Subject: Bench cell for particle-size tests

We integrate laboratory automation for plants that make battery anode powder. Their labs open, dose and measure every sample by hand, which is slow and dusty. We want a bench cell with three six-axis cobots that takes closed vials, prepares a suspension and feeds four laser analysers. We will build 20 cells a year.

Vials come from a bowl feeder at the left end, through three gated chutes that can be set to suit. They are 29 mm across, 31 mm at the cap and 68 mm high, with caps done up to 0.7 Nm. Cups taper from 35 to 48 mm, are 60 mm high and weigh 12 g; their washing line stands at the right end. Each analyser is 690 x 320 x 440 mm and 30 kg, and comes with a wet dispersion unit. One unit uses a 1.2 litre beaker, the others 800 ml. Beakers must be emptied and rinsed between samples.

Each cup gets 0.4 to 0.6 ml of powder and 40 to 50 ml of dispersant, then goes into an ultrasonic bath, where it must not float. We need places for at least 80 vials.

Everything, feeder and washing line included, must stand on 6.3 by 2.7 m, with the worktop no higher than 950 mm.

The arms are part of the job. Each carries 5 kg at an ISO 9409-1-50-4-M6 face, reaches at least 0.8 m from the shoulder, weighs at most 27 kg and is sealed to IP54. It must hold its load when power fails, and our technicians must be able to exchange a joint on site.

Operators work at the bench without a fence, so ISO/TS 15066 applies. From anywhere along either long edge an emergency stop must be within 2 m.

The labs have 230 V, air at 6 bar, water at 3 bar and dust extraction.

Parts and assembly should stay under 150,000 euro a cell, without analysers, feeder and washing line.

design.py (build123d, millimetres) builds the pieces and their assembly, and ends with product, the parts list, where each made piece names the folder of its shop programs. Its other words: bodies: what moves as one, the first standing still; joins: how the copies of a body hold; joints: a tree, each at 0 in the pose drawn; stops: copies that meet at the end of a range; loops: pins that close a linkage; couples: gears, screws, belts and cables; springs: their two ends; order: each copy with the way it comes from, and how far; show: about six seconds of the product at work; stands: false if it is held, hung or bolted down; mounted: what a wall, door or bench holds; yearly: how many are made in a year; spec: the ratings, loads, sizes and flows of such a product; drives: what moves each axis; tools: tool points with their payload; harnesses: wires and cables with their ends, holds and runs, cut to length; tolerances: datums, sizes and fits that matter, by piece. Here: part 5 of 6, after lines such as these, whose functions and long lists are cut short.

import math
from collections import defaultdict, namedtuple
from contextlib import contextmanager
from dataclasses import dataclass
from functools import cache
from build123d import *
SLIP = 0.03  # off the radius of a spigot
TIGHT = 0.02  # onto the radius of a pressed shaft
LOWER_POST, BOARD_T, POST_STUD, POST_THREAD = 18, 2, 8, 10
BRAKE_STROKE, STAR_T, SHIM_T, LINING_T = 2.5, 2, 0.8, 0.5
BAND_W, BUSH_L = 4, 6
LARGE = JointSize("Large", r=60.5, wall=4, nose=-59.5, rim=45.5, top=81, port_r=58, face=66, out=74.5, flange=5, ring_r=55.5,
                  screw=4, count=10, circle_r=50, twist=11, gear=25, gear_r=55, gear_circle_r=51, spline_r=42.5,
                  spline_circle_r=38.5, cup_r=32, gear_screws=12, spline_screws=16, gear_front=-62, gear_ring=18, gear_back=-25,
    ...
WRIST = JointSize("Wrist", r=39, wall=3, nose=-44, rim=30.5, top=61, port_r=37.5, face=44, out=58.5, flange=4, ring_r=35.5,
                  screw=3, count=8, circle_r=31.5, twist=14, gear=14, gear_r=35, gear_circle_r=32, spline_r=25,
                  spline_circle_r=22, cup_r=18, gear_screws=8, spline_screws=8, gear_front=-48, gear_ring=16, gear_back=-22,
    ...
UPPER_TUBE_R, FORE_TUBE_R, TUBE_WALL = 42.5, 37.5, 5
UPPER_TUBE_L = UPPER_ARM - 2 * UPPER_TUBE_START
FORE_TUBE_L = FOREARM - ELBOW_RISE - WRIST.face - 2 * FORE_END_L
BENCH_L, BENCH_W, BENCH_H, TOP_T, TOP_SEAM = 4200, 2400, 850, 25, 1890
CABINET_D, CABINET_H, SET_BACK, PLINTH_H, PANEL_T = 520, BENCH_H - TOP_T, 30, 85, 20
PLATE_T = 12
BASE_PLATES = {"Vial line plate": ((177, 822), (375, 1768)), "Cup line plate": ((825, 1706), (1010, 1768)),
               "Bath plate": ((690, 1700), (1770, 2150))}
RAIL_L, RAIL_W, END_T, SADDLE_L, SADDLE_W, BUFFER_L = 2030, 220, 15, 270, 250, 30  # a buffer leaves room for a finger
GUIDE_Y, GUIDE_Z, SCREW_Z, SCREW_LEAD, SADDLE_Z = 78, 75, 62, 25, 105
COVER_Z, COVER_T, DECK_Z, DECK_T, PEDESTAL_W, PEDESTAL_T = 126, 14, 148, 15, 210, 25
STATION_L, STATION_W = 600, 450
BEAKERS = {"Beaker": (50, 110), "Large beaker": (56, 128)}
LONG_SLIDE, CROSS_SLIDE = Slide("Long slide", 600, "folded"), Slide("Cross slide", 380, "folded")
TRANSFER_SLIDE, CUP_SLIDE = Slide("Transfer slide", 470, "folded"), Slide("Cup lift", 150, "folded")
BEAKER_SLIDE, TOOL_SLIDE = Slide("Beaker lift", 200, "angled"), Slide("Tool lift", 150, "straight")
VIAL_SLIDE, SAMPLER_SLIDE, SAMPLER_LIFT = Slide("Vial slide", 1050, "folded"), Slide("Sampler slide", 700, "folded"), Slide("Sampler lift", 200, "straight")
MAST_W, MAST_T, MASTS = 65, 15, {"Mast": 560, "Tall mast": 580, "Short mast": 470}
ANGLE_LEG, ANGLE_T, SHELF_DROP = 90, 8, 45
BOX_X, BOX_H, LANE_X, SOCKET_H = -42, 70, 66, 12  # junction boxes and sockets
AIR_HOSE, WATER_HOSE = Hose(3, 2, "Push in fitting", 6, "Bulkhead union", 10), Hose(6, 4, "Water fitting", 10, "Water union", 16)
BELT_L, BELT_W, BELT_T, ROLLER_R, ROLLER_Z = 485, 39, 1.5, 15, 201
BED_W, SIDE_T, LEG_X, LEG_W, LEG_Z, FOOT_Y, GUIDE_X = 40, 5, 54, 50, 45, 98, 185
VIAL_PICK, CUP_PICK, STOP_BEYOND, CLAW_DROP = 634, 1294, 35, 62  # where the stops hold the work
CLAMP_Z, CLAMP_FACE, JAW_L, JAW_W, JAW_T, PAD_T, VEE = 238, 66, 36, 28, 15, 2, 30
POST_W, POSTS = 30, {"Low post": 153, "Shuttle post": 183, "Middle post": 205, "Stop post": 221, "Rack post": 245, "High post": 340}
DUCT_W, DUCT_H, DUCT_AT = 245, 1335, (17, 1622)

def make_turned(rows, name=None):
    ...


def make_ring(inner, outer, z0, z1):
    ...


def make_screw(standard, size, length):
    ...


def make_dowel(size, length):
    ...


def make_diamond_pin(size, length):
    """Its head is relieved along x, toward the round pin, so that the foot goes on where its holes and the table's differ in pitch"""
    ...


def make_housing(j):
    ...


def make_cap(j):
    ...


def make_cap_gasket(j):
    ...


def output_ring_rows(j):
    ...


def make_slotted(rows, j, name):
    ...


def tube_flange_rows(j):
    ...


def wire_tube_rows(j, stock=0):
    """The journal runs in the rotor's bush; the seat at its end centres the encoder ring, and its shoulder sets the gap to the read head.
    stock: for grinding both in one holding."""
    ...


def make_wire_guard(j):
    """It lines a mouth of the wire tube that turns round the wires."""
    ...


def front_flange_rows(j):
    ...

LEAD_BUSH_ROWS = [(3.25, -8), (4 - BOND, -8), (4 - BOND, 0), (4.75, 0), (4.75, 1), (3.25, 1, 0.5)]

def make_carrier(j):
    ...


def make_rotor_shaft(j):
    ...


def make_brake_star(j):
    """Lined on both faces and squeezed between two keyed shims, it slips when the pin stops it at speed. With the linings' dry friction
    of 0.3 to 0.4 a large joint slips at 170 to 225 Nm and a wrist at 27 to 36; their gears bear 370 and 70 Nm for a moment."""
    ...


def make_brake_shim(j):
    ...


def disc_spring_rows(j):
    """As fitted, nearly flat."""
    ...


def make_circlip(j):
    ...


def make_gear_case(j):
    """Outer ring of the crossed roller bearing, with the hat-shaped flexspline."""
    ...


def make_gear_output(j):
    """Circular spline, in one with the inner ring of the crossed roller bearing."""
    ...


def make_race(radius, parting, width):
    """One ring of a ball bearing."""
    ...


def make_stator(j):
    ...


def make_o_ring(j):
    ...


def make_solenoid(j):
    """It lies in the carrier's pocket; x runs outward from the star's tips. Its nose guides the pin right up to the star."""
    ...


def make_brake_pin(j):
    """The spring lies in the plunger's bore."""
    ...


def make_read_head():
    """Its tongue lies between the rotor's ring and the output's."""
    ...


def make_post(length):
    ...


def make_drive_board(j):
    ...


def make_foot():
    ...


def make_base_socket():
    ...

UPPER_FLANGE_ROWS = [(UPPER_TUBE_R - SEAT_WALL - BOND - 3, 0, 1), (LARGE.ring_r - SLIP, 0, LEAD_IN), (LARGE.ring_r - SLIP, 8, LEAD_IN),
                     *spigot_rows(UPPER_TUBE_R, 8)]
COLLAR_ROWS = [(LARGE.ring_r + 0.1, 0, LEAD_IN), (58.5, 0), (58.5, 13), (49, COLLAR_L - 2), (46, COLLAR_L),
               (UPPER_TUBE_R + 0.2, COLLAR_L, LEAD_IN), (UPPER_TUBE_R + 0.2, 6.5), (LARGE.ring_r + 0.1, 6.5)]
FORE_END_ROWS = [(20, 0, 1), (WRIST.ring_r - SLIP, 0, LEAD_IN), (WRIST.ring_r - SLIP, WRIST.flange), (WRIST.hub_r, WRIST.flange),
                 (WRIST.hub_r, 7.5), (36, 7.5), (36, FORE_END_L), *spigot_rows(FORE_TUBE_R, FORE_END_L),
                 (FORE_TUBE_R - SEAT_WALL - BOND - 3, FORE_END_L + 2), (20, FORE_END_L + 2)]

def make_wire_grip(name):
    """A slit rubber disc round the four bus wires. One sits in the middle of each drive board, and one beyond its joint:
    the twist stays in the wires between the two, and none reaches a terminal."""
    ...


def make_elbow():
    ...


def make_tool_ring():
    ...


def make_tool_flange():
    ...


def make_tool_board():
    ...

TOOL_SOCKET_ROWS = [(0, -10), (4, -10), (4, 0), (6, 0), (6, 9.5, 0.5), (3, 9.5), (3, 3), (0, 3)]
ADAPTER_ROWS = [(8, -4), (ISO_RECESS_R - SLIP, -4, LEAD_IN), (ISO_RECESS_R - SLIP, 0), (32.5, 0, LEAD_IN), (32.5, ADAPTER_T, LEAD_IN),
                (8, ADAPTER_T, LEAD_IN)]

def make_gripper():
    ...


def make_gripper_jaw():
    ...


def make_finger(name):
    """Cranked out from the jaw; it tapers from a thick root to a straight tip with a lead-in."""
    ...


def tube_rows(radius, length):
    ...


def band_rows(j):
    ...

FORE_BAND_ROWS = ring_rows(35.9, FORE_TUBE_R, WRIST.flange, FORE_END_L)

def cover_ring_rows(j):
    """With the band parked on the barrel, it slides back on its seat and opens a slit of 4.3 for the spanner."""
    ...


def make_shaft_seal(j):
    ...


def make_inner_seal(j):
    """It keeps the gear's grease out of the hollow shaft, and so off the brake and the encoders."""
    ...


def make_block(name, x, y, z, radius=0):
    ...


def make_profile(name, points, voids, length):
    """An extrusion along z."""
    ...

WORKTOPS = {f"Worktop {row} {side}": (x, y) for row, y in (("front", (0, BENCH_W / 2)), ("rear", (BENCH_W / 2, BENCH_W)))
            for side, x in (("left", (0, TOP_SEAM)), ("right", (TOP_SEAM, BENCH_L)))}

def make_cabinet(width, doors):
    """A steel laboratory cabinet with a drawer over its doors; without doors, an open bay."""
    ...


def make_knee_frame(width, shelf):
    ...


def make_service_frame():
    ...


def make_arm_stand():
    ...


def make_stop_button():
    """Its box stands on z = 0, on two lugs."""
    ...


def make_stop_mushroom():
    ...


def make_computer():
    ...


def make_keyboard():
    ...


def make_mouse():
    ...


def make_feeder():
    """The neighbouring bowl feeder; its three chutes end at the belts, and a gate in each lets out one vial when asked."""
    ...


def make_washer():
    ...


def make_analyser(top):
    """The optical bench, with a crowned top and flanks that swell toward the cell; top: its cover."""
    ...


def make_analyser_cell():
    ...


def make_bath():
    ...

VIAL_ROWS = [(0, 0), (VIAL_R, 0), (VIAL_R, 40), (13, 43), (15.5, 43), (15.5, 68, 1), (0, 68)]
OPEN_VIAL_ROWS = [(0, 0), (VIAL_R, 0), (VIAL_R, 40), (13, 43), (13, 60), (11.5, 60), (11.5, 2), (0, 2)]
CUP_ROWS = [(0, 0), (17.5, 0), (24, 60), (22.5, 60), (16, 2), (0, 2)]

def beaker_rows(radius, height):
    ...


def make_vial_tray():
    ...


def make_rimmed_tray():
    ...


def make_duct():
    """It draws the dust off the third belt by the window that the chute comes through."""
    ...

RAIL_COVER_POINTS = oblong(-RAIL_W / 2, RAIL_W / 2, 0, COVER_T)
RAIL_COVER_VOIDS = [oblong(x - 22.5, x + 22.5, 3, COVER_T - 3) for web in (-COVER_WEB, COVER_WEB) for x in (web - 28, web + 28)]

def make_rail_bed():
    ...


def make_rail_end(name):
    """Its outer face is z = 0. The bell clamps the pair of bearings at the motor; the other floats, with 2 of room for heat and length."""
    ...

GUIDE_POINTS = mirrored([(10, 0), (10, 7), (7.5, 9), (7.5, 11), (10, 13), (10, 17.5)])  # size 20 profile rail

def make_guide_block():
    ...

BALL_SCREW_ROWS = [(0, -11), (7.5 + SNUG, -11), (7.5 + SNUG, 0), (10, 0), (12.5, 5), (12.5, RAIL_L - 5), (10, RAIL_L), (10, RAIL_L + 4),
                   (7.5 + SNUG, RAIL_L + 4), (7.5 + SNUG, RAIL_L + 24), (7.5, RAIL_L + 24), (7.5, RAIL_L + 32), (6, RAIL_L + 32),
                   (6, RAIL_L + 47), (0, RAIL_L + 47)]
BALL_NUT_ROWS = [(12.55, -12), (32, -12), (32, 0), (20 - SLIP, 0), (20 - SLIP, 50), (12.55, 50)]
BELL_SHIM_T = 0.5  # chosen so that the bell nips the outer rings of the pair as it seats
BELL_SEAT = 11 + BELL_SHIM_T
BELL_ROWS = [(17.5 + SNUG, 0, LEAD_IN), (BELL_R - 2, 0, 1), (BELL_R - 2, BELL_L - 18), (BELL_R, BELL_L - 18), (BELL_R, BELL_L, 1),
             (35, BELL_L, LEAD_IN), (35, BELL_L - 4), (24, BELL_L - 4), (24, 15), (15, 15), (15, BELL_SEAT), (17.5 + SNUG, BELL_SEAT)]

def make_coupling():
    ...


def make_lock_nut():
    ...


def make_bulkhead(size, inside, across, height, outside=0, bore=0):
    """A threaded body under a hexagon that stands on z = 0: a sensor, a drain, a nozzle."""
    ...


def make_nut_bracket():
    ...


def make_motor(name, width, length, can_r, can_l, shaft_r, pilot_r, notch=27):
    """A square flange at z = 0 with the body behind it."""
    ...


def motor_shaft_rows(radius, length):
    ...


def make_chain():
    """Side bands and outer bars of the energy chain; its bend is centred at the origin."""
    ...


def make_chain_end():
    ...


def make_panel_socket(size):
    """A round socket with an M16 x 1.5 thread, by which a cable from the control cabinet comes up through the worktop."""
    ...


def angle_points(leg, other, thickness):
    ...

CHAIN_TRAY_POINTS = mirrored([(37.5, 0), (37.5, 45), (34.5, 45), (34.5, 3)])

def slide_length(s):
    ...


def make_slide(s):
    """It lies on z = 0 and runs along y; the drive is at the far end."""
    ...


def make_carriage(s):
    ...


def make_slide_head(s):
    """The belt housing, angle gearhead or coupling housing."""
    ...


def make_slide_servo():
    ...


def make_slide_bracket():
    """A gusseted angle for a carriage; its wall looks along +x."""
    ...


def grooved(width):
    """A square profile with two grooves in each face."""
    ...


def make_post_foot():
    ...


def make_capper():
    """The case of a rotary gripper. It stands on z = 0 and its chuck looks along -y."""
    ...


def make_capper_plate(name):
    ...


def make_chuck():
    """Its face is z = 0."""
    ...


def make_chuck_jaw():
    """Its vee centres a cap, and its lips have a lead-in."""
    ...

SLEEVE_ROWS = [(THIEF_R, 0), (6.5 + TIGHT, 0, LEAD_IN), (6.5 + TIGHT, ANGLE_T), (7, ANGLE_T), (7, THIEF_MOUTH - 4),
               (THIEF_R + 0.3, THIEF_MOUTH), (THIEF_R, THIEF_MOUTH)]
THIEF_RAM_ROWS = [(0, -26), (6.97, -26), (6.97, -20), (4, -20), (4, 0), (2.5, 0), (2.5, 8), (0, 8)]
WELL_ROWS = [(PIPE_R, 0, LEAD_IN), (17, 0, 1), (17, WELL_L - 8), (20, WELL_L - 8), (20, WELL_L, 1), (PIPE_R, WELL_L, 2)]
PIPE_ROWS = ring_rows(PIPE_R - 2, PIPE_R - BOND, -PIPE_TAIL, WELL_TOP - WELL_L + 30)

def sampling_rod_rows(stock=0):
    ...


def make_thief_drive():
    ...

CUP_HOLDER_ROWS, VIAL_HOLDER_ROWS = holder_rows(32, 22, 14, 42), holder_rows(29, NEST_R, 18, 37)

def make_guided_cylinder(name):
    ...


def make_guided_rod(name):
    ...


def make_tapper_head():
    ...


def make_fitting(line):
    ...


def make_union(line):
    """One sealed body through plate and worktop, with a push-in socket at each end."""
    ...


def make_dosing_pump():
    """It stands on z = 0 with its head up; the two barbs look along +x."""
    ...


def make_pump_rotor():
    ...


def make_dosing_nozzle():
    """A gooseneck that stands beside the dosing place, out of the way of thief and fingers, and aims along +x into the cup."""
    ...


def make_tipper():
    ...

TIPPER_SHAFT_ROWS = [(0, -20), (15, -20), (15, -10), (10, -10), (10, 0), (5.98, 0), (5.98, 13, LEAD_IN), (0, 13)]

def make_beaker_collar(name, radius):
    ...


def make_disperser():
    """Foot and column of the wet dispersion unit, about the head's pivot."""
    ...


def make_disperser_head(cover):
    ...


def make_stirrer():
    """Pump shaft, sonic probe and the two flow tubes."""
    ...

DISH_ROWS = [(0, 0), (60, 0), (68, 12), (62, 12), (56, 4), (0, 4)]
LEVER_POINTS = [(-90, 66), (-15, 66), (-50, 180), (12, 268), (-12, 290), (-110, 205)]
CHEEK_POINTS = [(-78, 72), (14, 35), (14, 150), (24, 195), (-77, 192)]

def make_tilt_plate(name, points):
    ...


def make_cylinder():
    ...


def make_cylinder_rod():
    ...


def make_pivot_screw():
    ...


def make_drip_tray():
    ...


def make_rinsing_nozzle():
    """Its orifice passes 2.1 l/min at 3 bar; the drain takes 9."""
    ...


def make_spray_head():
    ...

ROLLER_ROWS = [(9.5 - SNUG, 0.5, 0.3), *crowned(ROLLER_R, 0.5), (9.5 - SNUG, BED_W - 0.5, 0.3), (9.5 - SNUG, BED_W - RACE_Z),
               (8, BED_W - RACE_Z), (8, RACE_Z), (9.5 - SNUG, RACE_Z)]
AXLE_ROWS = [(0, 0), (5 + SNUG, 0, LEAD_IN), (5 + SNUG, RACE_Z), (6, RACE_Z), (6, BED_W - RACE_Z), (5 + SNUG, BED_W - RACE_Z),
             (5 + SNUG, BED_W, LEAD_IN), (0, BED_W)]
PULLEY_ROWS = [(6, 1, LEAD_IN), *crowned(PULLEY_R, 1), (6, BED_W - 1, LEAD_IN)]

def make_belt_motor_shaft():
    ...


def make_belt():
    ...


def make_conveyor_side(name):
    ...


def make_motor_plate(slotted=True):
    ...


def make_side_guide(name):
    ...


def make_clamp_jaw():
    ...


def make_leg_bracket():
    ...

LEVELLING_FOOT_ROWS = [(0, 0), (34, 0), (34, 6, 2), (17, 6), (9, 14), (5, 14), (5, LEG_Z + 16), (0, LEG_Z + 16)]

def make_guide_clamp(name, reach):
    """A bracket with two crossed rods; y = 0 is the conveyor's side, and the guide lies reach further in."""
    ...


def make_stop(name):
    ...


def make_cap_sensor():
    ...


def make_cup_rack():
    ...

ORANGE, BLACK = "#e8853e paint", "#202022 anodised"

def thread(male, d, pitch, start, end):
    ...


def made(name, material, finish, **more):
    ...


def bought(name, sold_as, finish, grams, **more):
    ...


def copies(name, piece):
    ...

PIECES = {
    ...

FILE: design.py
    "Cross slide": bought("Cross slide", "linear servo actuator 48 V 100 W with drive and brake, ball screw, stroke 380, motor folded back", "aluminium", 1250.0),
    "Cross slide carriage": bought("Cross slide carriage", "linear servo actuator 48 V 100 W with drive and brake, ball screw, stroke 380, motor folded back", "aluminium", 180),
    "Cross slide head": bought("Cross slide head", "linear servo actuator 48 V 100 W with drive and brake, ball screw, stroke 380, motor folded back", "#b3b1a4 paint", 250),
    "Cross slide servo": bought("Cross slide servo", "linear servo actuator 48 V 100 W with drive and brake, ball screw, stroke 380, motor folded back", "#2e2e2e paint", 550),
    "Transfer slide": bought("Transfer slide", "linear servo actuator 48 V 100 W with drive and brake, ball screw, stroke 470, motor folded back", "aluminium", 1480.0),
    "Transfer slide carriage": bought("Transfer slide carriage", "linear servo actuator 48 V 100 W with drive and brake, ball screw, stroke 470, motor folded back", "aluminium", 180),
    "Transfer slide head": bought("Transfer slide head", "linear servo actuator 48 V 100 W with drive and brake, ball screw, stroke 470, motor folded back", "#b3b1a4 paint", 250),
    "Transfer slide servo": bought("Transfer slide servo", "linear servo actuator 48 V 100 W with drive and brake, ball screw, stroke 470, motor folded back", "#2e2e2e paint", 550),
    "Vial slide": bought("Vial slide", "linear servo actuator 48 V 100 W with drive and brake, ball screw, stroke 1050, motor folded back", "aluminium", 2990),
    "Vial slide carriage": bought("Vial slide carriage", "linear servo actuator 48 V 100 W with drive and brake, ball screw, stroke 1050, motor folded back", "aluminium", 180),
    "Vial slide head": bought("Vial slide head", "linear servo actuator 48 V 100 W with drive and brake, ball screw, stroke 1050, motor folded back", "#b3b1a4 paint", 250),
    "Vial slide servo": bought("Vial slide servo", "linear servo actuator 48 V 100 W with drive and brake, ball screw, stroke 1050, motor folded back", "#2e2e2e paint", 550),
    "Sampler slide": bought("Sampler slide", "linear servo actuator 48 V 100 W with drive and brake, ball screw, stroke 700, motor folded back", "aluminium", 2080),
    "Sampler slide carriage": bought("Sampler slide carriage", "linear servo actuator 48 V 100 W with drive and brake, ball screw, stroke 700, motor folded back", "aluminium", 180),
    "Sampler slide head": bought("Sampler slide head", "linear servo actuator 48 V 100 W with drive and brake, ball screw, stroke 700, motor folded back", "#b3b1a4 paint", 250),
    "Sampler slide servo": bought("Sampler slide servo", "linear servo actuator 48 V 100 W with drive and brake, ball screw, stroke 700, motor folded back", "#2e2e2e paint", 550),
    "Cup lift": bought("Cup lift", "linear servo actuator 48 V 100 W with drive and brake, ball screw, stroke 150, motor folded back", "aluminium", 650.0),
    "Cup lift carriage": bought("Cup lift carriage", "linear servo actuator 48 V 100 W with drive and brake, ball screw, stroke 150, motor folded back", "aluminium", 180),
    "Cup lift head": bought("Cup lift head", "linear servo actuator 48 V 100 W with drive and brake, ball screw, stroke 150, motor folded back", "#b3b1a4 paint", 250),
    "Cup lift servo": bought("Cup lift servo", "linear servo actuator 48 V 100 W with drive and brake, ball screw, stroke 150, motor folded back", "#2e2e2e paint", 550),
    "Beaker lift": bought("Beaker lift", "linear servo actuator 48 V 100 W with drive and brake, ball screw, stroke 200, angle gearhead", "aluminium", 780.0),
    "Beaker lift carriage": bought("Beaker lift carriage", "linear servo actuator 48 V 100 W with drive and brake, ball screw, stroke 200, angle gearhead", "aluminium", 180),
    "Beaker lift head": bought("Beaker lift head", "linear servo actuator 48 V 100 W with drive and brake, ball screw, stroke 200, angle gearhead", "#2e2e2e paint", 250),
    "Beaker lift servo": bought("Beaker lift servo", "linear servo actuator 48 V 100 W with drive and brake, ball screw, stroke 200, angle gearhead", "#2e2e2e paint", 550),
    "Tool lift": bought("Tool lift", "linear servo actuator 48 V 100 W with drive and brake, ball screw, stroke 150, motor in line", "aluminium", 650.0),
    "Tool lift carriage": bought("Tool lift carriage", "linear servo actuator 48 V 100 W with drive and brake, ball screw, stroke 150, motor in line", "aluminium", 180),
    "Tool lift head": bought("Tool lift head", "linear servo actuator 48 V 100 W with drive and brake, ball screw, stroke 150, motor in line", "aluminium", 250),
    "Tool lift servo": bought("Tool lift servo", "linear servo actuator 48 V 100 W with drive and brake, ball screw, stroke 150, motor in line", "#2e2e2e paint", 550),
    "Sampler lift": bought("Sampler lift", "linear servo actuator 48 V 100 W with drive and brake, ball screw, stroke 200, motor in line", "aluminium", 780),
    "Sampler lift carriage": bought("Sampler lift carriage", "linear servo actuator 48 V 100 W with drive and brake, ball screw, stroke 200, motor in line", "aluminium", 180),
    "Sampler lift head": bought("Sampler lift head", "linear servo actuator 48 V 100 W with drive and brake, ball screw, stroke 200, motor in line", "aluminium", 250),
    "Sampler lift servo": bought("Sampler lift servo", "linear servo actuator 48 V 100 W with drive and brake, ball screw, stroke 200, motor in line", "#2e2e2e paint", 550),
    "Slide bracket": made("Slide bracket", "aluminium 6061-T6", "aluminium"),
    "Mast": made("Mast", "aluminium 6061-T6", "aluminium"),
    "Tall mast": made("Tall mast", "aluminium 6061-T6", "aluminium"),
    "Short mast": made("Short mast", "aluminium 6061-T6", "aluminium"),
    "Low post": made("Low post", "aluminium 6063-T6", "aluminium"),
    "Shuttle post": made("Shuttle post", "aluminium 6063-T6", "aluminium"),
    "Middle post": made("Middle post", "aluminium 6063-T6", "aluminium"),
    "Stop post": made("Stop post", "aluminium 6063-T6", "aluminium"),
    "Rack post": made("Rack post", "aluminium 6063-T6", "aluminium"),
    "High post": made("High post", "aluminium 6063-T6", "aluminium"),
    "Post foot": bought("Post foot", "angle bracket 20 x 28 for a 30 profile", "aluminium", 13),
    "Portal beam": made("Portal beam", "aluminium 6063-T6", "aluminium"),
    "Shuttle bed": made("Shuttle bed", "aluminium 6061-T6", "aluminium"),
    "Picker plate": made("Picker plate", "aluminium 6061-T6", "aluminium"),
    "Opener plate": made("Opener plate", "aluminium 6061-T6", "aluminium"),

    "Rotary gripper": bought("Rotary gripper", "rotary servo capping gripper 24 V 1 A, endless turn, 1.5 Nm peak, self-locking rubber-lined vee jaws 100 N", "#6d777d paint", 1100),
    "Chuck": bought("Chuck", "rotary servo capping gripper 24 V 1 A, endless turn, 1.5 Nm peak, self-locking rubber-lined vee jaws 100 N", "blackened steel", 200),
    "Chuck jaw": bought("Chuck jaw", "rotary servo capping gripper 24 V 1 A, endless turn, 1.5 Nm peak, self-locking rubber-lined vee jaws 100 N", "aluminium", 20),
    "Sampler angle": made("Sampler angle", "aluminium 6063-T6", "#6d777d paint"),
    "Gripper plate": made("Gripper plate", "aluminium 6061-T6", "aluminium"),
    "Sampling rod": made("Sampling rod", "stainless steel 316", "stainless steel"),
    "Sampling sleeve": made("Sampling sleeve", "stainless steel 316", "stainless steel"),
    "Thief drive": bought("Thief drive", "self-locking electric cylinder 24 V 0.5 A with drive, 60 N, stroke 15", "#2e2e2e paint", 190),
    "Thief ram": bought("Thief ram", "self-locking electric cylinder 24 V 0.5 A with drive, 60 N, stroke 15", "steel", 16, threads=[thread(True, 5, 0.8, (0, 0, 0), (0, 0, 8))]),
    "Cleaning well": made("Cleaning well", "aluminium 6061-T6", "#55585a anodised"),
    "Suction pipe": made("Suction pipe", "stainless steel 304", "stainless steel"),
    "Vial holder": made("Vial holder", "acetal (POM)", "#55585a plastic"),
    "Cup holder": made("Cup holder", "acetal (POM)", "#55585a plastic"),
    "Cup rack": made("Cup rack", "aluminium 6061-T6", "aluminium"),
    "Tapper arm": made("Tapper arm", "aluminium 6061-T6", "aluminium"),
    "Tapper": bought("Tapper", "guided air cylinder 16 x 20, 6 bar", "aluminium", 330),
    "Tapper rod": bought("Tapper rod", "guided air cylinder 16 x 20, 6 bar", "steel", 80),
    "Tapper head": made("Tapper head", "PETG", "#c9b414 plastic"),
    "Push in fitting": bought("Push in fitting", "push-in fitting M6", "#2038b8 plastic", 4, threads=[thread(True, 6, 1, (0, 0, 0), (0, 0, -6))]),
    "Bulkhead union": bought("Bulkhead union", "push-in bulkhead union M10 x 1, long body, with EPDM sealing ring", "nickel", 35, threads=[thread(True, 10, 1, (0, 0, 0), (0, 0, -12))]),
    "Water fitting": bought("Water fitting", "stainless push-in fitting M10 x 1 for 6 mm hose", "stainless steel", 18, material="stainless steel 316", threads=[thread(True, 10, 1, (0, 0, 0), (0, 0, -6))]),
    "Water union": bought("Water union", "stainless push-in bulkhead union M16 x 1 for 6 mm hose, long body, with EPDM sealing ring", "stainless steel", 90, material="stainless steel 316", threads=[thread(True, 16, 1, (0, 0, 0), (0, 0, -12))]),
    "Dosing pump": bought("Dosing pump", "peristaltic dosing pump 24 V 1 A with stepper drive, IP65, 3.3 ml a turn, barbs for 6 x 4 hose", "#2e2e2e paint", 620),
    "Pump rotor": bought("Pump rotor", "peristaltic dosing pump 24 V 1 A with stepper drive, IP65, 3.3 ml a turn, barbs for 6 x 4 hose", "white plastic", 30),
    "Dosing nozzle": bought("Dosing nozzle", "gooseneck dosing nozzle M10 x 1 with lock nut, bore 3, for 6 x 4 hose", "stainless steel", 20, material="stainless steel 316", threads=[thread(True, 10, 1, (0, 0, 0), (0, 0, -12))]),
    "Lift plate": made("Lift plate", "aluminium 6061-T6", "aluminium"),
    "Tipper": bought("Tipper", "rotary servo actuator 24 V, 2 Nm, IP65, with brake and stainless shaft", "#5d676e paint", 520),
    "Tipper shaft": bought("Tipper shaft", "rotary servo actuator 24 V, 2 Nm, IP65, with brake and stainless shaft", "stainless steel", 80),
    "Beaker collar": made("Beaker collar", "aluminium 6061-T6", BLACK),
    "Large beaker collar": made("Large beaker collar", "aluminium 6061-T6", BLACK),
    "Disperser": bought("Disperser", "wet dispersion unit 24 V with pump and tilting head", "#555553 plastic", 2200),
    "Disperser head": bought("Disperser head", "wet dispersion unit 24 V with pump and tilting head", "#5e5e5c plastic", 1200),
    "Disperser hood": bought("Disperser hood", "wet dispersion unit 24 V with pump and tilting head", "#c9c9c7 plastic", 250),
    "Stirrer": bought("Stirrer", "wet dispersion unit 24 V with pump and tilting head", "stainless steel", 250),
    "Disperser dish": bought("Disperser dish", "wet dispersion unit 24 V with pump and tilting head", "stainless steel", 100),
    "Holding block": made("Holding block", "aluminium 6061-T6", "aluminium"),
    "Cylinder foot": made("Cylinder foot", "aluminium 6061-T6", "aluminium"),
    "Tilt lever": made("Tilt lever", "aluminium 6061-T6", "aluminium"),
    "Tilt cheek": made("Tilt cheek", "aluminium 6061-T6", "aluminium"),
    "Tilt cylinder": bought("Tilt cylinder", "stainless air cylinder 20 bore with eyes, pilot check valves and exhaust throttles, 6 bar", "stainless steel", 190),
    "Tilt rod": bought("Tilt rod", "stainless air cylinder 20 bore with eyes, pilot check valves and exhaust throttles, 6 bar", "stainless steel", 110),
    "Pivot screw": bought("Pivot screw", "hardened shoulder screw 8 x 24, M6, nickel plated", "nickel", 15, threads=[thread(True, 6, 1, (0, 0, 0), (0, 0, -6))]),
    "Drip tray": made("Drip tray", "acetal (POM)", "#c9b414 plastic"),
    "Post arm": made("Post arm", "aluminium 6061-T6", "aluminium"),
    "Spray head": bought("Spray head", "rinsing manifold with five 0.8 mm nozzles, 3 l/min", "stainless steel", 260),
    "Motor side": made("Motor side", "aluminium 6061-T6", "aluminium"),
    "Idle side": made("Idle side", "aluminium 6061-T6", "aluminium"),
    "Motor plate": made("Motor plate", "aluminium 6061-T6", "aluminium"),
    "Leg bracket": made("Leg bracket", "aluminium 6061-T6", "aluminium"),
    "Belt bed": made("Belt bed", "aluminium 6061-T6", "aluminium"),
    "Side guide": made("Side guide", "aluminium 6061-T6", "aluminium"),
    "Clamp guide": made("Clamp guide", "aluminium 6061-T6", "aluminium"),
    "Leg": made("Leg", "aluminium 6063-T6", "aluminium"),
    "Leg beam": made("Leg beam", "aluminium 6063-T6", "aluminium"),
    "Roller": made("Roller", "aluminium 6061-T6", "aluminium"),
    "Axle": made("Axle", "stainless steel 303", "stainless steel"),
    "Bearing 6800 inner": {"bought": "BEARING 6800"},
    "Bearing 6800 outer": {"bought": "BEARING 6800"},
    "Drive pulley": made("Drive pulley", "aluminium 6061-T6", "aluminium"),
    "Belt": bought("Belt", "endless elastic polyurethane flat belt, slit to 39 x 1.5", "#2f9e57 plastic", 75, material="TPU"),
    "Belt gearmotor": bought("Belt gearmotor", "geared motor 24 V 25 W, 80 frame, 38 rpm", "#77797b paint", 2200),
    "Belt motor shaft": bought("Belt motor shaft", "geared motor 24 V 25 W, 80 frame, 38 rpm", "steel", 200),
    "Levelling foot": bought("Levelling foot", "bolt-down levelling foot 68, M10", "#6a6a68 paint", 150, threads=[thread(True, 10, 1.5, (0, 0, 14), (0, 0, LEG_Z + 16))]),
    "Vial guide clamp": bought("Vial guide clamp", "guide rail bracket with cross clamp, long rod", "#606060 plastic", 120),
    "Cup guide clamp": bought("Cup guide clamp", "guide rail bracket with cross clamp, short rod", "aluminium", 115),
    "Open vial": bought("Open vial", "sample vial 30 ml", "#5c3840 plastic", 14, prop=True),
    "Chain end": bought("Chain end", "end link with strain relief for 8 mm cable", "black plastic", 28),
    "Junction box": bought("Junction box", "potted junction box with three leads: 48 V, 24 V and CAN in; 48 V and CAN out; 24 V and CAN out", "aluminium", 90),
    "M12 socket": bought("M12 socket", "sealed M12 panel socket, 8 poles, 30 V 2 A, M16 x 1.5", "nickel", 18, threads=[thread(True, 16, 1.5, (0, 0, 0), (0, 0, -10))]),
    "M17 socket": bought("M17 socket", "sealed M17 panel socket, 8 poles, 160 V 14 A, M16 x 1.5", "nickel", 28, threads=[thread(True, 16, 1.5, (0, 0, 0), (0, 0, -10))]),
    "Vial stop": made("Vial stop", "aluminium 6061-T6", BLACK),
    "Mains outlet": bought("Mains outlet", "fused connection unit 230 V with earth terminal and cord gland, in an IP66 box", "white plastic", 140),
    "Cup stop": made("Cup stop", "aluminium 6061-T6", BLACK),
    "Clamp cylinder": bought("Clamp cylinder", "guided air cylinder 16 x 20, 6 bar, side ports", "#6d777d paint", 330),
    "Clamp rod": bought("Clamp rod", "guided air cylinder 16 x 20, 6 bar, side ports", "steel", 80),
    "Clamp jaw": made("Clamp jaw", "aluminium 6061-T6", "aluminium"),
    "Jaw pad": made("Jaw pad", "rubber EPDM", "black rubber"),
    "Clamp shelf": made("Clamp shelf", "aluminium 6061-T6", "aluminium"),
    "Nest sensor": bought("Nest sensor", "photoelectric sensor M8 x 1, 24 V, with background suppression and lock nut", "nickel", 12, threads=[thread(True, 8, 1, (0, 0, 0), (0, 0, -5))]),
    "Cap sensor": bought("Cap sensor", "photoelectric sensor 24 V with background suppression, in a block", "#8d9092 plastic", 45),
    "Drain": bought("Drain", "tank outlet M24 x 1.5 with EPDM sealing ring", "white plastic", 14, material="PP", threads=[thread(True, 24, 1.5, (0, 0, 0), (0, 0, -65))]),
    "Rinsing nozzle": bought("Rinsing nozzle", "bulkhead spray nozzle M10, orifice 1.5, with EPDM sealing ring", "stainless steel", 60, material="stainless steel 316", threads=[thread(True, 10, 1.5, (0, 0, 0), (0, 0, -90))]),
}

if __name__ == "__main__":
    assembly = Compound(children=[
        *copies("Large housing", make_housing(LARGE)),  # Large housing
        *copies("Large cap", make_cap(LARGE)),  # Large cap
        *copies("Large output ring", make_slotted(output_ring_rows(LARGE), LARGE, "Large output ring")),  # Large output ring
        *copies("Large tube flange", make_turned(tube_flange_rows(LARGE), "Large tube flange")),  # Large tube flange
        *copies("Large wire tube", make_turned(wire_tube_rows(LARGE))),  # Large wire tube
        *copies("Large front flange", make_turned(front_flange_rows(LARGE), "Large front flange")),  # Large front flange
        *copies("Large carrier", make_carrier(LARGE)),  # Large carrier
        *copies("Large rotor shaft", make_rotor_shaft(LARGE)),  # Large rotor shaft
        *copies("Large brake star", make_brake_star(LARGE)),  # Large brake star
        *copies("Large brake shim", make_brake_shim(LARGE)),  # Large brake shim
        *copies("Large cap gasket", make_cap_gasket(LARGE)),  # Large cap gasket
        *copies("Large cover ring", make_turned(cover_ring_rows(LARGE))),  # Large cover ring
        *copies("Large band", make_turned(band_rows(LARGE))),  # Large band
        *copies("Large drive board", make_drive_board(LARGE)),  # Large drive board
        *copies("Large flexspline", make_gear_case(LARGE)),  # Large flexspline
        *copies("Large circular spline", make_gear_output(LARGE)),  # Large circular spline
        *copies("Large wave generator", make_ring(LARGE.end_r, LARGE.cup_r - 0.7, LARGE.gear_front + 3, LARGE.gear_front + 10)),  # Large wave generator
        *copies("Large stator", make_stator(LARGE)),  # Large stator
        *copies("Large rotor", make_ring(LARGE.shaft_r + 1, LARGE.rotor_r, *LARGE.stack)),  # Large rotor
        *copies("Bearing 6805 inner", make_race(LARGE.shaft_r, 14.4, LARGE.bearing_w)),  # Bearing 6805 inner
        *copies("Bearing 6805 outer", make_race(LARGE.bearing_r, 14.45, LARGE.bearing_w)),  # Bearing 6805 outer
        *copies("Large shaft seal", make_shaft_seal(LARGE)),  # Large shaft seal
        *copies("Large O ring", make_o_ring(LARGE)),  # Large O ring
        *copies("Large tube bush", make_ring(LARGE.tube_r, LARGE.tube_r + 1 + TIGHT, LARGE.deck + 10 - BUSH_L, LARGE.deck + 10)),  # Large tube bush
        *copies("Large disc spring", make_turned(disc_spring_rows(LARGE))),  # Large disc spring
        *copies("Large brake lining", make_ring(LARGE.end_r + 0.1, LARGE.spring_r, 0, LINING_T)),  # Large brake lining
        *copies("Large circlip", make_circlip(LARGE)),  # Large circlip
        *copies("Large bearing shim", make_ring(LARGE.bearing_r - 2.7, LARGE.bearing_r - 0.25, LARGE.deck - 2, LARGE.deck - 1.2)),  # Large bearing shim
        *copies("Large inner seal", make_inner_seal(LARGE)),  # Large inner seal
        *copies("Large wire guard", make_wire_guard(LARGE)),  # Large wire guard
        *copies("Large brake solenoid", make_solenoid(LARGE)),  # Large brake solenoid
        *copies("Large brake pin", make_brake_pin(LARGE)),  # Large brake pin
        *copies("Large brake spring", make_ring(1, 1.3, 0, 6)),  # Large brake spring
        *copies("Large board post", make_post(LOWER_POST + LARGE.post_sunk)),  # Large board post
        *copies("Large rotor encoder ring", make_ring(LARGE.end_r + SLIP, LARGE.star_r, LARGE.clip + LARGE.clip_t, LARGE.deck + 10)),  # Large rotor encoder ring
        *copies("Large output encoder ring", make_ring(LARGE.encoder_r, LARGE.star_r, LARGE.encoder, LARGE.encoder + 3)),  # Large output encoder ring
        *copies("Wrist housing", make_housing(WRIST)),  # Wrist housing
        *copies("Wrist cap", make_cap(WRIST)),  # Wrist cap
        *copies("Wrist output ring", make_slotted(output_ring_rows(WRIST), WRIST, "Wrist output ring")),  # Wrist output ring
        *copies("Wrist tube flange", make_turned(tube_flange_rows(WRIST), "Wrist tube flange")),  # Wrist tube flange
        *copies("Wrist wire tube", make_turned(wire_tube_rows(WRIST))),  # Wrist wire tube
        *copies("Wrist front flange", make_turned(front_flange_rows(WRIST), "Wrist front flange")),  # Wrist front flange
        *copies("Wrist carrier", make_carrier(WRIST)),  # Wrist carrier
        *copies("Wrist rotor shaft", make_rotor_shaft(WRIST)),  # Wrist rotor shaft
        *copies("Wrist brake star", make_brake_star(WRIST)),  # Wrist brake star
        *copies("Wrist brake shim", make_brake_shim(WRIST)),  # Wrist brake shim
        *copies("Wrist cap gasket", make_cap_gasket(WRIST)),  # Wrist cap gasket
        *copies("Wrist cover ring", make_turned(cover_ring_rows(WRIST))),  # Wrist cover ring
        *copies("Wrist band", make_turned(band_rows(WRIST))),  # Wrist band
        *copies("Wrist drive board", make_drive_board(WRIST)),  # Wrist drive board
        *copies("Wrist flexspline", make_gear_case(WRIST)),  # Wrist flexspline
        *copies("Wrist circular spline", make_gear_output(WRIST)),  # Wrist circular spline
        *copies("Wrist wave generator", make_ring(WRIST.end_r, WRIST.cup_r - 0.7, WRIST.gear_front + 3, WRIST.gear_front + 10)),  # Wrist wave generator
        *copies("Wrist stator", make_stator(WRIST)),  # Wrist stator
        *copies("Wrist rotor", make_ring(WRIST.shaft_r + 1, WRIST.rotor_r, *WRIST.stack)),  # Wrist rotor
        *copies("Bearing 6803 inner", make_race(WRIST.shaft_r, 9.95, WRIST.bearing_w)),  # Bearing 6803 inner
        *copies("Bearing 6803 outer", make_race(WRIST.bearing_r, 10, WRIST.bearing_w)),  # Bearing 6803 outer
        *copies("Wrist shaft seal", make_shaft_seal(WRIST)),  # Wrist shaft seal
        *copies("Wrist O ring", make_o_ring(WRIST)),  # Wrist O ring
        *copies("Wrist tube bush", make_ring(WRIST.tube_r, WRIST.tube_r + 1 + TIGHT, WRIST.deck + 10 - BUSH_L, WRIST.deck + 10)),  # Wrist tube bush
        *copies("Wrist disc spring", make_turned(disc_spring_rows(WRIST))),  # Wrist disc spring
        *copies("Wrist brake lining", make_ring(WRIST.end_r + 0.1, WRIST.spring_r, 0, LINING_T)),  # Wrist brake lining
        *copies("Wrist circlip", make_circlip(WRIST)),  # Wrist circlip
        *copies("Wrist bearing shim", make_ring(WRIST.bearing_r - 2.7, WRIST.bearing_r - 0.25, WRIST.deck - 2, WRIST.deck - 1.2)),  # Wrist bearing shim
        *copies("Wrist inner seal", make_inner_seal(WRIST)),  # Wrist inner seal
        *copies("Wrist wire guard", make_wire_guard(WRIST)),  # Wrist wire guard
        *copies("Wrist brake solenoid", make_solenoid(WRIST)),  # Wrist brake solenoid
        *copies("Wrist brake pin", make_brake_pin(WRIST)),  # Wrist brake pin
        *copies("Wrist brake spring", make_ring(1, 1.3, 0, 6)),  # Wrist brake spring
        *copies("Wrist board post", make_post(LOWER_POST + WRIST.post_sunk)),  # Wrist board post
        *copies("Wrist rotor encoder ring", make_ring(WRIST.end_r + SLIP, WRIST.star_r, WRIST.clip + WRIST.clip_t, WRIST.deck + 10)),  # Wrist rotor encoder ring
        *copies("Wrist output encoder ring", make_ring(WRIST.encoder_r, WRIST.star_r, WRIST.encoder, WRIST.encoder + 3)),  # Wrist output encoder ring
        *copies("Encoder read head", make_read_head()),  # Encoder read head
        *copies("Short post", make_post(LOWER_POST)),  # Short post
        *copies("Long post", make_post(LARGE.boss - LARGE.board - BOARD_T)),  # Long post
        *copies("Foot", make_foot()),  # Foot
        *copies("Diamond pin", make_diamond_pin(6, 12)),  # Diamond pin
        *copies("Base socket", make_base_socket()),  # Base socket
        *copies("Upper arm flange", make_turned(UPPER_FLANGE_ROWS, "Upper arm flange")),  # Upper arm flange
        *copies("Upper arm tube", make_turned(tube_rows(UPPER_TUBE_R, UPPER_TUBE_L), "Upper arm tube")),  # Upper arm tube
        *copies("Collar", make_turned(COLLAR_ROWS, "Collar")),  # Collar
        *copies("Elbow", make_elbow()),  # Elbow
        *copies("Forearm tube", make_turned(tube_rows(FORE_TUBE_R, FORE_TUBE_L), "Forearm tube")),  # Forearm tube
        *copies("Forearm end", make_slotted(FORE_END_ROWS, WRIST, "Forearm end")),  # Forearm end
        *copies("Forearm band", make_turned(FORE_BAND_ROWS)),  # Forearm band
        *copies("Wire grip", make_wire_grip("Wire grip")),  # Wire grip
        *copies("Large wire grip", make_wire_grip("Large wire grip")),  # Large wire grip
        *copies("Elbow wire grip", make_wire_grip("Elbow wire grip")),  # Elbow wire grip
        *copies("Wrist wire grip", make_wire_grip("Wrist wire grip")),  # Wrist wire grip
        *copies("Tool ring", make_tool_ring()),  # Tool ring
        *copies("Tool flange", make_tool_flange()),  # Tool flange
        *copies("Tool board", make_tool_board()),  # Tool board
        *copies("Tool socket", make_turned(TOOL_SOCKET_ROWS)),  # Tool socket
        *copies("Gripper adapter", make_turned(ADAPTER_ROWS, "Gripper adapter")),  # Gripper adapter
        *copies("Gripper", make_gripper()),  # Gripper
        *copies("Gripper jaw", make_gripper_jaw()),  # Gripper jaw
        *copies("Vial finger", make_finger("Vial finger")),  # Vial finger
        *copies("Cup finger", make_finger("Cup finger")),  # Cup finger
        *copies("Lead bush", make_turned(LEAD_BUSH_ROWS)),  # Lead bush
        *copies("Worktop front left", make_block("Worktop front left", *WORKTOPS["Worktop front left"], (-TOP_T, 0))),  # Worktop front left
        *copies("Worktop front right", make_block("Worktop front right", *WORKTOPS["Worktop front right"], (-TOP_T, 0))),  # Worktop front right
        *copies("Worktop rear left", make_block("Worktop rear left", *WORKTOPS["Worktop rear left"], (-TOP_T, 0))),  # Worktop rear left
        *copies("Worktop rear right", make_block("Worktop rear right", *WORKTOPS["Worktop rear right"], (-TOP_T, 0))),  # Worktop rear right
        *copies("Narrow cabinet", make_cabinet(455, 1)),  # Narrow cabinet
        *copies("Wide cabinet", make_cabinet(705, 2)),  # Wide cabinet
        *copies("Computer bay", make_cabinet(360, 0)),  # Computer bay
        *copies("Knee frame", make_knee_frame(590, False)),  # Knee frame
        *copies("Keyboard frame", make_knee_frame(620, True)),  # Keyboard frame
        *copies("Service frame", make_service_frame()),  # Service frame
        *copies("Arm stand", make_arm_stand()),  # Arm stand
        *copies("Stop button", make_stop_button()),  # Stop button
        *copies("Stop mushroom", make_stop_mushroom()),  # Stop mushroom
        *copies("Computer", make_computer()),  # Computer
        *copies("Keyboard", make_keyboard()),  # Keyboard
        *copies("Mouse", make_mouse()),  # Mouse
        *copies("Vial feeder", make_feeder()),  # Vial feeder
        *copies("Washer cabinet", make_washer()),  # Washer cabinet
        *copies("Analyser", make_analyser(False)),  # Analyser
        *copies("Analyser cover", make_analyser(True)),  # Analyser cover
        *copies("Analyser cell", make_analyser_cell()),  # Analyser cell
        *copies("Ultrasonic bath", make_bath()),  # Ultrasonic bath
        *copies("Vial", make_turned(VIAL_ROWS)),  # Vial
        *copies("Cup", make_turned(CUP_ROWS)),  # Cup
        *copies("Beaker", make_turned(beaker_rows(*BEAKERS["Beaker"]))),  # Beaker
        *copies("Large beaker", make_turned(beaker_rows(*BEAKERS["Large beaker"]))),  # Large beaker
        *copies("Vial tray", make_vial_tray()),  # Vial tray
        *copies("Rimmed tray", make_rimmed_tray()),  # Rimmed tray
        *copies("Duct", make_duct()),  # Duct
        *copies("Duct foot", make_block("Duct foot", DUCT_W, 300, (0, 10), 3)),  # Duct foot
        *copies("Vial line plate", make_block("Vial line plate", *BASE_PLATES["Vial line plate"], (0, PLATE_T), 2)),  # Vial line plate
        *copies("Cup line plate", make_block("Cup line plate", *BASE_PLATES["Cup line plate"], (0, PLATE_T), 2)),  # Cup line plate
        *copies("Bath plate", make_block("Bath plate", *BASE_PLATES["Bath plate"], (0, PLATE_T), 2)),  # Bath plate
        *copies("Front station plate", make_block("Front station plate", STATION_L, STATION_W, (0, PLATE_T), 2)),  # Front station plate
        *copies("Rear station plate", make_block("Rear station plate", STATION_L, STATION_W, (0, PLATE_T), 2)),  # Rear station plate
        *copies("Rail bed", make_rail_bed()),  # Rail bed
        *copies("Rail cover", make_profile("Rail cover", RAIL_COVER_POINTS, RAIL_COVER_VOIDS, RAIL_L + 2 * END_T)),  # Rail cover
        *copies("Cover strip", make_block("Cover strip", END_T, RAIL_W - 20, (0, 2), 2)),  # Cover strip
        *copies("Rail idle end", make_rail_end("Rail idle end")),  # Rail idle end
        *copies("Rail motor end", make_rail_end("Rail motor end")),  # Rail motor end
        *copies("Guide", make_profile("Guide", GUIDE_POINTS, [], RAIL_L)),  # Guide
        *copies("Guide block", make_guide_block()),  # Guide block
        *copies("Ball screw", make_turned(BALL_SCREW_ROWS)),  # Ball screw
        *copies("Ball nut", make_turned(BALL_NUT_ROWS, "Ball nut")),  # Ball nut
        *copies("Bearing 6202 inner", make_race(7.5, 10.7, 11)),  # Bearing 6202 inner
        *copies("Bearing 6202 outer", make_race(17.5, 10.75, 11)),  # Bearing 6202 outer
        *copies("Bearing 7202 inner", make_race(7.5, 10.7, 11)),  # Bearing 7202 inner
        *copies("Bearing 7202 outer", make_race(17.5, 10.75, 11)),  # Bearing 7202 outer
        *copies("Rail bearing shim", make_ring(15, 17.4, BELL_SEAT - BELL_SHIM_T, BELL_SEAT)),  # Rail bearing shim
        *copies("Nut bracket", make_nut_bracket()),  # Nut bracket
        *copies("Motor bell", make_turned(BELL_ROWS, "Motor bell")),  # Motor bell
        *copies("Coupling", make_coupling()),  # Coupling
        *copies("Lock nut", make_lock_nut()),  # Lock nut
        *copies("Rail servo", make_motor("Rail servo", 80, 115, 38, 30, 9.5, 35 - SLIP, 28)),  # Rail servo
        *copies("Rail servo shaft", make_turned(motor_shaft_rows(9.5, 35))),  # Rail servo shaft
        *copies("Buffer", make_turned([(0, -12), (3, -12), (3, 0), (8, 0), (7, BUFFER_L), (0, BUFFER_L)])),  # Buffer
        *copies("Limit sensor", make_bulkhead(8, 9, 13, 3, 25)),  # Limit sensor
        *copies("Saddle", make_block("Saddle", SADDLE_L, SADDLE_W, (0, DECK_T), 2)),  # Saddle
        *copies("Carriage deck", make_block("Carriage deck", SADDLE_L, SADDLE_W, (0, DECK_T), 2)),  # Carriage deck
        *copies("Carriage cheek", make_block("Carriage cheek", SADDLE_L, 12, (0, DECK_Z - SADDLE_Z - DECK_T))),  # Carriage cheek
        *copies("Pedestal", make_block("Pedestal", PEDESTAL_W, PEDESTAL_W, (0, PEDESTAL_T), 3)),  # Pedestal
        *copies("Chain driver", make_block("Chain driver", 70, 76, (0, 5), 3)),  # Chain driver
        *copies("Chain tray", make_profile("Chain tray", CHAIN_TRAY_POINTS, [], RAIL_L + 2 * END_T)),  # Chain tray
        *copies("Energy chain", make_chain()),  # Energy chain
        *copies("Long slide", make_slide(LONG_SLIDE)),  # Long slide
        *copies("Long slide carriage", make_carriage(LONG_SLIDE)),  # Long slide carriage
        *copies("Long slide head", make_slide_head(LONG_SLIDE)),  # Long slide head
        *copies("Long slide servo", make_slide_servo()),  # Long slide servo
        *copies("Cross slide", make_slide(CROSS_SLIDE)),  # Cross slide
        *copies("Cross slide carriage", make_carriage(CROSS_SLIDE)),  # Cross slide carriage
        *copies("Cross slide head", make_slide_head(CROSS_SLIDE)),  # Cross slide head
        *copies("Cross slide servo", make_slide_servo()),  # Cross slide servo
        *copies("Transfer slide", make_slide(TRANSFER_SLIDE)),  # Transfer slide
        *copies("Transfer slide carriage", make_carriage(TRANSFER_SLIDE)),  # Transfer slide carriage
        *copies("Transfer slide head", make_slide_head(TRANSFER_SLIDE)),  # Transfer slide head
        *copies("Transfer slide servo", make_slide_servo()),  # Transfer slide servo
        *copies("Vial slide", make_slide(VIAL_SLIDE)),  # Vial slide
        *copies("Vial slide carriage", make_carriage(VIAL_SLIDE)),  # Vial slide carriage
        *copies("Vial slide head", make_slide_head(VIAL_SLIDE)),  # Vial slide head
        *copies("Vial slide servo", make_slide_servo()),  # Vial slide servo
        *copies("Sampler slide", make_slide(SAMPLER_SLIDE)),  # Sampler slide
        *copies("Sampler slide carriage", make_carriage(SAMPLER_SLIDE)),  # Sampler slide carriage
        *copies("Sampler slide head", make_slide_head(SAMPLER_SLIDE)),  # Sampler slide head
        *copies("Sampler slide servo", make_slide_servo()),  # Sampler slide servo
        *copies("Cup lift", make_slide(CUP_SLIDE)),  # Cup lift
        *copies("Cup lift carriage", make_carriage(CUP_SLIDE)),  # Cup lift carriage
        *copies("Cup lift head", make_slide_head(CUP_SLIDE)),  # Cup lift head
        *copies("Cup lift servo", make_slide_servo()),  # Cup lift servo
        *copies("Beaker lift", make_slide(BEAKER_SLIDE)),  # Beaker lift
        *copies("Beaker lift carriage", make_carriage(BEAKER_SLIDE)),  # Beaker lift carriage
        *copies("Beaker lift head", make_slide_head(BEAKER_SLIDE)),  # Beaker lift head
        *copies("Beaker lift servo", make_slide_servo()),  # Beaker lift servo
        *copies("Tool lift", make_slide(TOOL_SLIDE)),  # Tool lift
        *copies("Tool lift carriage", make_carriage(TOOL_SLIDE)),  # Tool lift carriage
        *copies("Tool lift head", make_slide_head(TOOL_SLIDE)),  # Tool lift head
        *copies("Tool lift servo", make_slide_servo()),  # Tool lift servo
        *copies("Sampler lift", make_slide(SAMPLER_LIFT)),  # Sampler lift
        *copies("Sampler lift carriage", make_carriage(SAMPLER_LIFT)),  # Sampler lift carriage
        *copies("Sampler lift head", make_slide_head(SAMPLER_LIFT)),  # Sampler lift head
        *copies("Sampler lift servo", make_slide_servo()),  # Sampler lift servo
        *copies("Slide bracket", make_slide_bracket()),  # Slide bracket
        *copies("Mast", make_block("Mast", MAST_T, MAST_W, (0, MASTS["Mast"]))),  # Mast
        *copies("Tall mast", make_block("Tall mast", MAST_T, MAST_W, (0, MASTS["Tall mast"]))),  # Tall mast
        *copies("Short mast", make_block("Short mast", MAST_T, MAST_W, (0, MASTS["Short mast"]))),  # Short mast
        *copies("Low post", make_profile("Low post", grooved(POST_W), [], POSTS["Low post"])),  # Low post
        *copies("Shuttle post", make_profile("Shuttle post", grooved(POST_W), [], POSTS["Shuttle post"])),  # Shuttle post
        *copies("Middle post", make_profile("Middle post", grooved(POST_W), [], POSTS["Middle post"])),  # Middle post
        *copies("Stop post", make_profile("Stop post", grooved(POST_W), [], POSTS["Stop post"])),  # Stop post
        *copies("Rack post", make_profile("Rack post", grooved(POST_W), [], POSTS["Rack post"])),  # Rack post
        *copies("High post", make_profile("High post", grooved(POST_W), [], POSTS["High post"])),  # High post
        *copies("Post foot", make_post_foot()),  # Post foot
        *copies("Portal beam", make_profile("Portal beam", grooved(POST_W), [], 370)),  # Portal beam
        *copies("Shuttle bed", make_block("Shuttle bed", MAST_W, (0, slide_length(TRANSFER_SLIDE)), (0, MAST_T))),  # Shuttle bed
        *copies("Picker plate", make_capper_plate("Picker plate")),  # Picker plate
        *copies("Opener plate", make_capper_plate("Opener plate")),  # Opener plate
        *copies("Rotary gripper", make_capper()),  # Rotary gripper
        *copies("Chuck", make_chuck()),  # Chuck
        *copies("Chuck jaw", make_chuck_jaw()),  # Chuck jaw
        *copies("Sampler angle", make_profile("Sampler angle", angle_points(ANGLE_LEG, ANGLE_LEG, ANGLE_T), [], 70)),  # Sampler angle
        *copies("Gripper plate", make_block("Gripper plate", 70, (-35 - CLAW_DROP, 35), (0, 8), 3)),  # Gripper plate
        *copies("Sampling rod", make_turned(sampling_rod_rows(), "Sampling rod")),  # Sampling rod
        *copies("Sampling sleeve", make_turned(SLEEVE_ROWS)),  # Sampling sleeve
        *copies("Thief drive", make_thief_drive()),  # Thief drive
        *copies("Thief ram", make_turned(THIEF_RAM_ROWS)),  # Thief ram
        *copies("Cleaning well", make_turned(WELL_ROWS)),  # Cleaning well
        *copies("Suction pipe", make_turned(PIPE_ROWS)),  # Suction pipe
        *copies("Vial holder", make_turned(VIAL_HOLDER_ROWS, "Vial holder")),  # Vial holder
        *copies("Cup holder", make_turned(CUP_HOLDER_ROWS, "Cup holder")),  # Cup holder
        *copies("Cup rack", make_cup_rack()),  # Cup rack
        *copies("Tapper arm", make_block("Tapper arm", (-115, 15), 30, (0, 20))),  # Tapper arm
        *copies("Tapper", make_guided_cylinder("Tapper")),  # Tapper
        *copies("Tapper rod", make_guided_rod("Tapper rod")),  # Tapper rod
        *copies("Tapper head", make_tapper_head()),  # Tapper head
        *copies("Push in fitting", make_fitting(AIR_HOSE)),  # Push in fitting
        *copies("Bulkhead union", make_union(AIR_HOSE)),  # Bulkhead union
        *copies("Water fitting", make_fitting(WATER_HOSE)),  # Water fitting
        *copies("Water union", make_union(WATER_HOSE)),  # Water union
        *copies("Dosing pump", make_dosing_pump()),  # Dosing pump
        *copies("Pump rotor", make_pump_rotor()),  # Pump rotor
        *copies("Dosing nozzle", make_dosing_nozzle()),  # Dosing nozzle
        *copies("Lift plate", make_block("Lift plate", 84, (-35, 140), (0, 8), 3)),  # Lift plate
        *copies("Tipper", make_tipper()),  # Tipper

        *copies("Tipper shaft", make_turned(TIPPER_SHAFT_ROWS, "Tipper shaft")),  # Tipper shaft
        *copies("Beaker collar", make_beaker_collar("Beaker collar", BEAKERS["Beaker"][0])),  # Beaker collar
        *copies("Large beaker collar", make_beaker_collar("Large beaker collar", BEAKERS["Large beaker"][0])),  # Large beaker collar
        *copies("Disperser", make_disperser()),  # Disperser
        *copies("Disperser head", make_disperser_head(False)),  # Disperser head
        *copies("Disperser hood", make_disperser_head(True)),  # Disperser hood
        *copies("Stirrer", make_stirrer()),  # Stirrer
        *copies("Disperser dish", make_turned(DISH_ROWS)),  # Disperser dish
        *copies("Holding block", make_block("Holding block", 100, 20, (0, 25))),  # Holding block
        *copies("Cylinder foot", make_block("Cylinder foot", 25, 40, (0, 52))),  # Cylinder foot
        *copies("Tilt lever", make_tilt_plate("Tilt lever", LEVER_POINTS)),  # Tilt lever
        *copies("Tilt cheek", make_tilt_plate("Tilt cheek", CHEEK_POINTS)),  # Tilt cheek
        *copies("Tilt cylinder", make_cylinder()),  # Tilt cylinder
        *copies("Tilt rod", make_cylinder_rod()),  # Tilt rod
        *copies("Pivot screw", make_pivot_screw()),  # Pivot screw
        *copies("Drip tray", make_drip_tray()),  # Drip tray
        *copies("Post arm", make_block("Post arm", (-98, 15), 30, (0, 10), 2)),  # Post arm
        *copies("Spray head", make_spray_head()),  # Spray head
        *copies("Motor side", make_conveyor_side("Motor side")),  # Motor side
        *copies("Idle side", make_conveyor_side("Idle side")),  # Idle side
        *copies("Motor plate", make_motor_plate()),  # Motor plate
        *copies("Leg bracket", make_leg_bracket()),  # Leg bracket
        *copies("Belt bed", make_block("Belt bed", BELT_L - 40, BED_W, (0, 20))),  # Belt bed
        *copies("Side guide", make_side_guide("Side guide")),  # Side guide
        *copies("Clamp guide", make_side_guide("Clamp guide")),  # Clamp guide
        *copies("Leg", make_profile("Leg", grooved(LEG_W), [], 80)),  # Leg
        *copies("Leg beam", make_profile("Leg beam", grooved(LEG_W), [], 240)),  # Leg beam
        *copies("Roller", make_turned(ROLLER_ROWS)),  # Roller
        *copies("Axle", make_turned(AXLE_ROWS, "Axle")),  # Axle
        *copies("Bearing 6800 inner", make_race(5, 6.45, 5)),  # Bearing 6800 inner
        *copies("Bearing 6800 outer", make_race(9.5, 6.5, 5)),  # Bearing 6800 outer
        *copies("Drive pulley", make_turned(PULLEY_ROWS, "Drive pulley")),  # Drive pulley
        *copies("Belt", make_belt()),  # Belt
        *copies("Belt gearmotor", make_motor("Belt gearmotor", 80, 50, 40, 60, 6, 15.8)),  # Belt gearmotor
        *copies("Belt motor shaft", make_belt_motor_shaft()),  # Belt motor shaft
        *copies("Levelling foot", make_turned(LEVELLING_FOOT_ROWS, "Levelling foot")),  # Levelling foot
        *copies("Vial guide clamp", make_guide_clamp("Vial guide clamp", 2.5)),  # Vial guide clamp
        *copies("Cup guide clamp", make_guide_clamp("Cup guide clamp", -5.5)),  # Cup guide clamp
        *copies("Open vial", make_turned(OPEN_VIAL_ROWS)),  # Open vial
        *copies("Chain end", make_chain_end()),  # Chain end
        *copies("Junction box", make_block("Junction box", 24, 40, (0, BOX_H), 2)),  # Junction box
        *copies("M12 socket", make_panel_socket(12)),  # M12 socket
        *copies("M17 socket", make_panel_socket(17)),  # M17 socket
        *copies("Vial stop", make_stop("Vial stop")),  # Vial stop
        *copies("Mains outlet", make_block("Mains outlet", 80, 2 * PANEL_T, (0, 80), 4)),  # Mains outlet
        *copies("Cup stop", make_stop("Cup stop")),  # Cup stop
        *copies("Clamp cylinder", make_guided_cylinder("Clamp cylinder")),  # Clamp cylinder
        *copies("Clamp rod", make_guided_rod("Clamp rod")),  # Clamp rod
        *copies("Clamp jaw", make_clamp_jaw()),  # Clamp jaw
        *copies("Jaw pad", make_block(None, 12, JAW_T, (0, PAD_T))),  # Jaw pad
        *copies("Clamp shelf", make_block("Clamp shelf", 60, (-15, 75), (0, 15))),  # Clamp shelf
        *copies("Nest sensor", make_bulkhead(8, 5, 11, 3, 25)),  # Nest sensor
        *copies("Cap sensor", make_cap_sensor()),  # Cap sensor
        *copies("Drain", make_bulkhead(24, 65, 30, 2, bore=19)),  # Drain
        *copies("Rinsing nozzle", make_rinsing_nozzle()),  # Rinsing nozzle
        *copies("Cap screw M2x5", make_screw("ISO4762", 2, 5)),  # Cap screw M2x5
        *copies("Cap screw M2x6", make_screw("ISO4762", 2, 6)),  # Cap screw M2x6
        *copies("Cap screw M2.5x8", make_screw("ISO4762", 2.5, 8)),  # Cap screw M2.5x8
        *copies("Cap screw M3x8", make_screw("ISO4762", 3, 8)),  # Cap screw M3x8
        *copies("Cap screw M3x10", make_screw("ISO4762", 3, 10)),  # Cap screw M3x10
        *copies("Cap screw M3x12", make_screw("ISO4762", 3, 12)),  # Cap screw M3x12
        *copies("Cap screw M3x16", make_screw("ISO4762", 3, 16)),  # Cap screw M3x16
        *copies("Cap screw M3x25", make_screw("ISO4762", 3, 25)),  # Cap screw M3x25
        *copies("Cap screw M4x10", make_screw("ISO4762", 4, 10)),  # Cap screw M4x10
        *copies("Cap screw M4x12", make_screw("ISO4762", 4, 12)),  # Cap screw M4x12
        *copies("Cap screw M4x14", make_screw("ISO4762", 4, 14)),  # Cap screw M4x14
        *copies("Cap screw M4x14 A4", make_screw("ISO4762", 4, 14)),  # Cap screw M4x14 A4
        *copies("Cap screw M4x16", make_screw("ISO4762", 4, 16)),  # Cap screw M4x16
        *copies("Cap screw M4x16 A4", make_screw("ISO4762", 4, 16)),  # Cap screw M4x16 A4
        *copies("Cap screw M4x20", make_screw("ISO4762", 4, 20)),  # Cap screw M4x20
        *copies("Cap screw M4x20 A4", make_screw("ISO4762", 4, 20)),  # Cap screw M4x20 A4
        *copies("Cap screw M4x30", make_screw("ISO4762", 4, 30)),  # Cap screw M4x30
        *copies("Cap screw M4x35", make_screw("ISO4762", 4, 35)),  # Cap screw M4x35
        *copies("Cap screw M4x35 A4", make_screw("ISO4762", 4, 35)),  # Cap screw M4x35 A4
        *copies("Cap screw M4x45", make_screw("ISO4762", 4, 45)),  # Cap screw M4x45
        *copies("Cap screw M4x50", make_screw("ISO4762", 4, 50)),  # Cap screw M4x50
        *copies("Cap screw M5x12", make_screw("ISO4762", 5, 12)),  # Cap screw M5x12
        *copies("Cap screw M5x16", make_screw("ISO4762", 5, 16)),  # Cap screw M5x16
        *copies("Cap screw M5x16 A4", make_screw("ISO4762", 5, 16)),  # Cap screw M5x16 A4
        *copies("Cap screw M5x20", make_screw("ISO4762", 5, 20)),  # Cap screw M5x20
        *copies("Cap screw M5x20 A4", make_screw("ISO4762", 5, 20)),  # Cap screw M5x20 A4
        *copies("Cap screw M5x25", make_screw("ISO4762", 5, 25)),  # Cap screw M5x25
        *copies("Cap screw M5x30", make_screw("ISO4762", 5, 30)),  # Cap screw M5x30
        *copies("Cap screw M5x30 A4", make_screw("ISO4762", 5, 30)),  # Cap screw M5x30 A4
        *copies("Cap screw M5x35 A4", make_screw("ISO4762", 5, 35)),  # Cap screw M5x35 A4
        *copies("Cap screw M5x40", make_screw("ISO4762", 5, 40)),  # Cap screw M5x40
        *copies("Cap screw M6x10", make_screw("ISO4762", 6, 10)),  # Cap screw M6x10
        *copies("Cap screw M6x20", make_screw("ISO4762", 6, 20)),  # Cap screw M6x20
        *copies("Cap screw M6x25", make_screw("ISO4762", 6, 25)),  # Cap screw M6x25
        *copies("Cap screw M6x40", make_screw("ISO4762", 6, 40)),  # Cap screw M6x40
        *copies("Cap screw M6x50", make_screw("ISO4762", 6, 50)),  # Cap screw M6x50
        *copies("Cap screw M6x80", make_screw("ISO4762", 6, 80)),  # Cap screw M6x80
        *copies("Cap screw M8x30", make_screw("ISO4762", 8, 30)),  # Cap screw M8x30
        *copies("Cap screw M8x40", make_screw("ISO4762", 8, 40)),  # Cap screw M8x40
        *copies("Cap screw M8x50", make_screw("ISO4762", 8, 50)),  # Cap screw M8x50
        *copies("Cap screw M8x55", make_screw("ISO4762", 8, 55)),  # Cap screw M8x55
        *copies("Cap screw M8x65", make_screw("ISO4762", 8, 65)),  # Cap screw M8x65
        *copies("Dowel 4x8", make_dowel(4, 8)),  # Dowel 4x8
        *copies("Dowel 6x10", make_dowel(6, 10)),  # Dowel 6x10
        *copies("Dowel 6x12", make_dowel(6, 12)),  # Dowel 6x12
        *copies("Hex screw M3x10", make_screw("ISO4017", 3, 10)),  # Hex screw M3x10
        *copies("Hex screw M4x12", make_screw("ISO4017", 4, 12)),  # Hex screw M4x12
        *copies("Set screw M4x12", make_screw("ISO4026", 4, 12)),  # Set screw M4x12
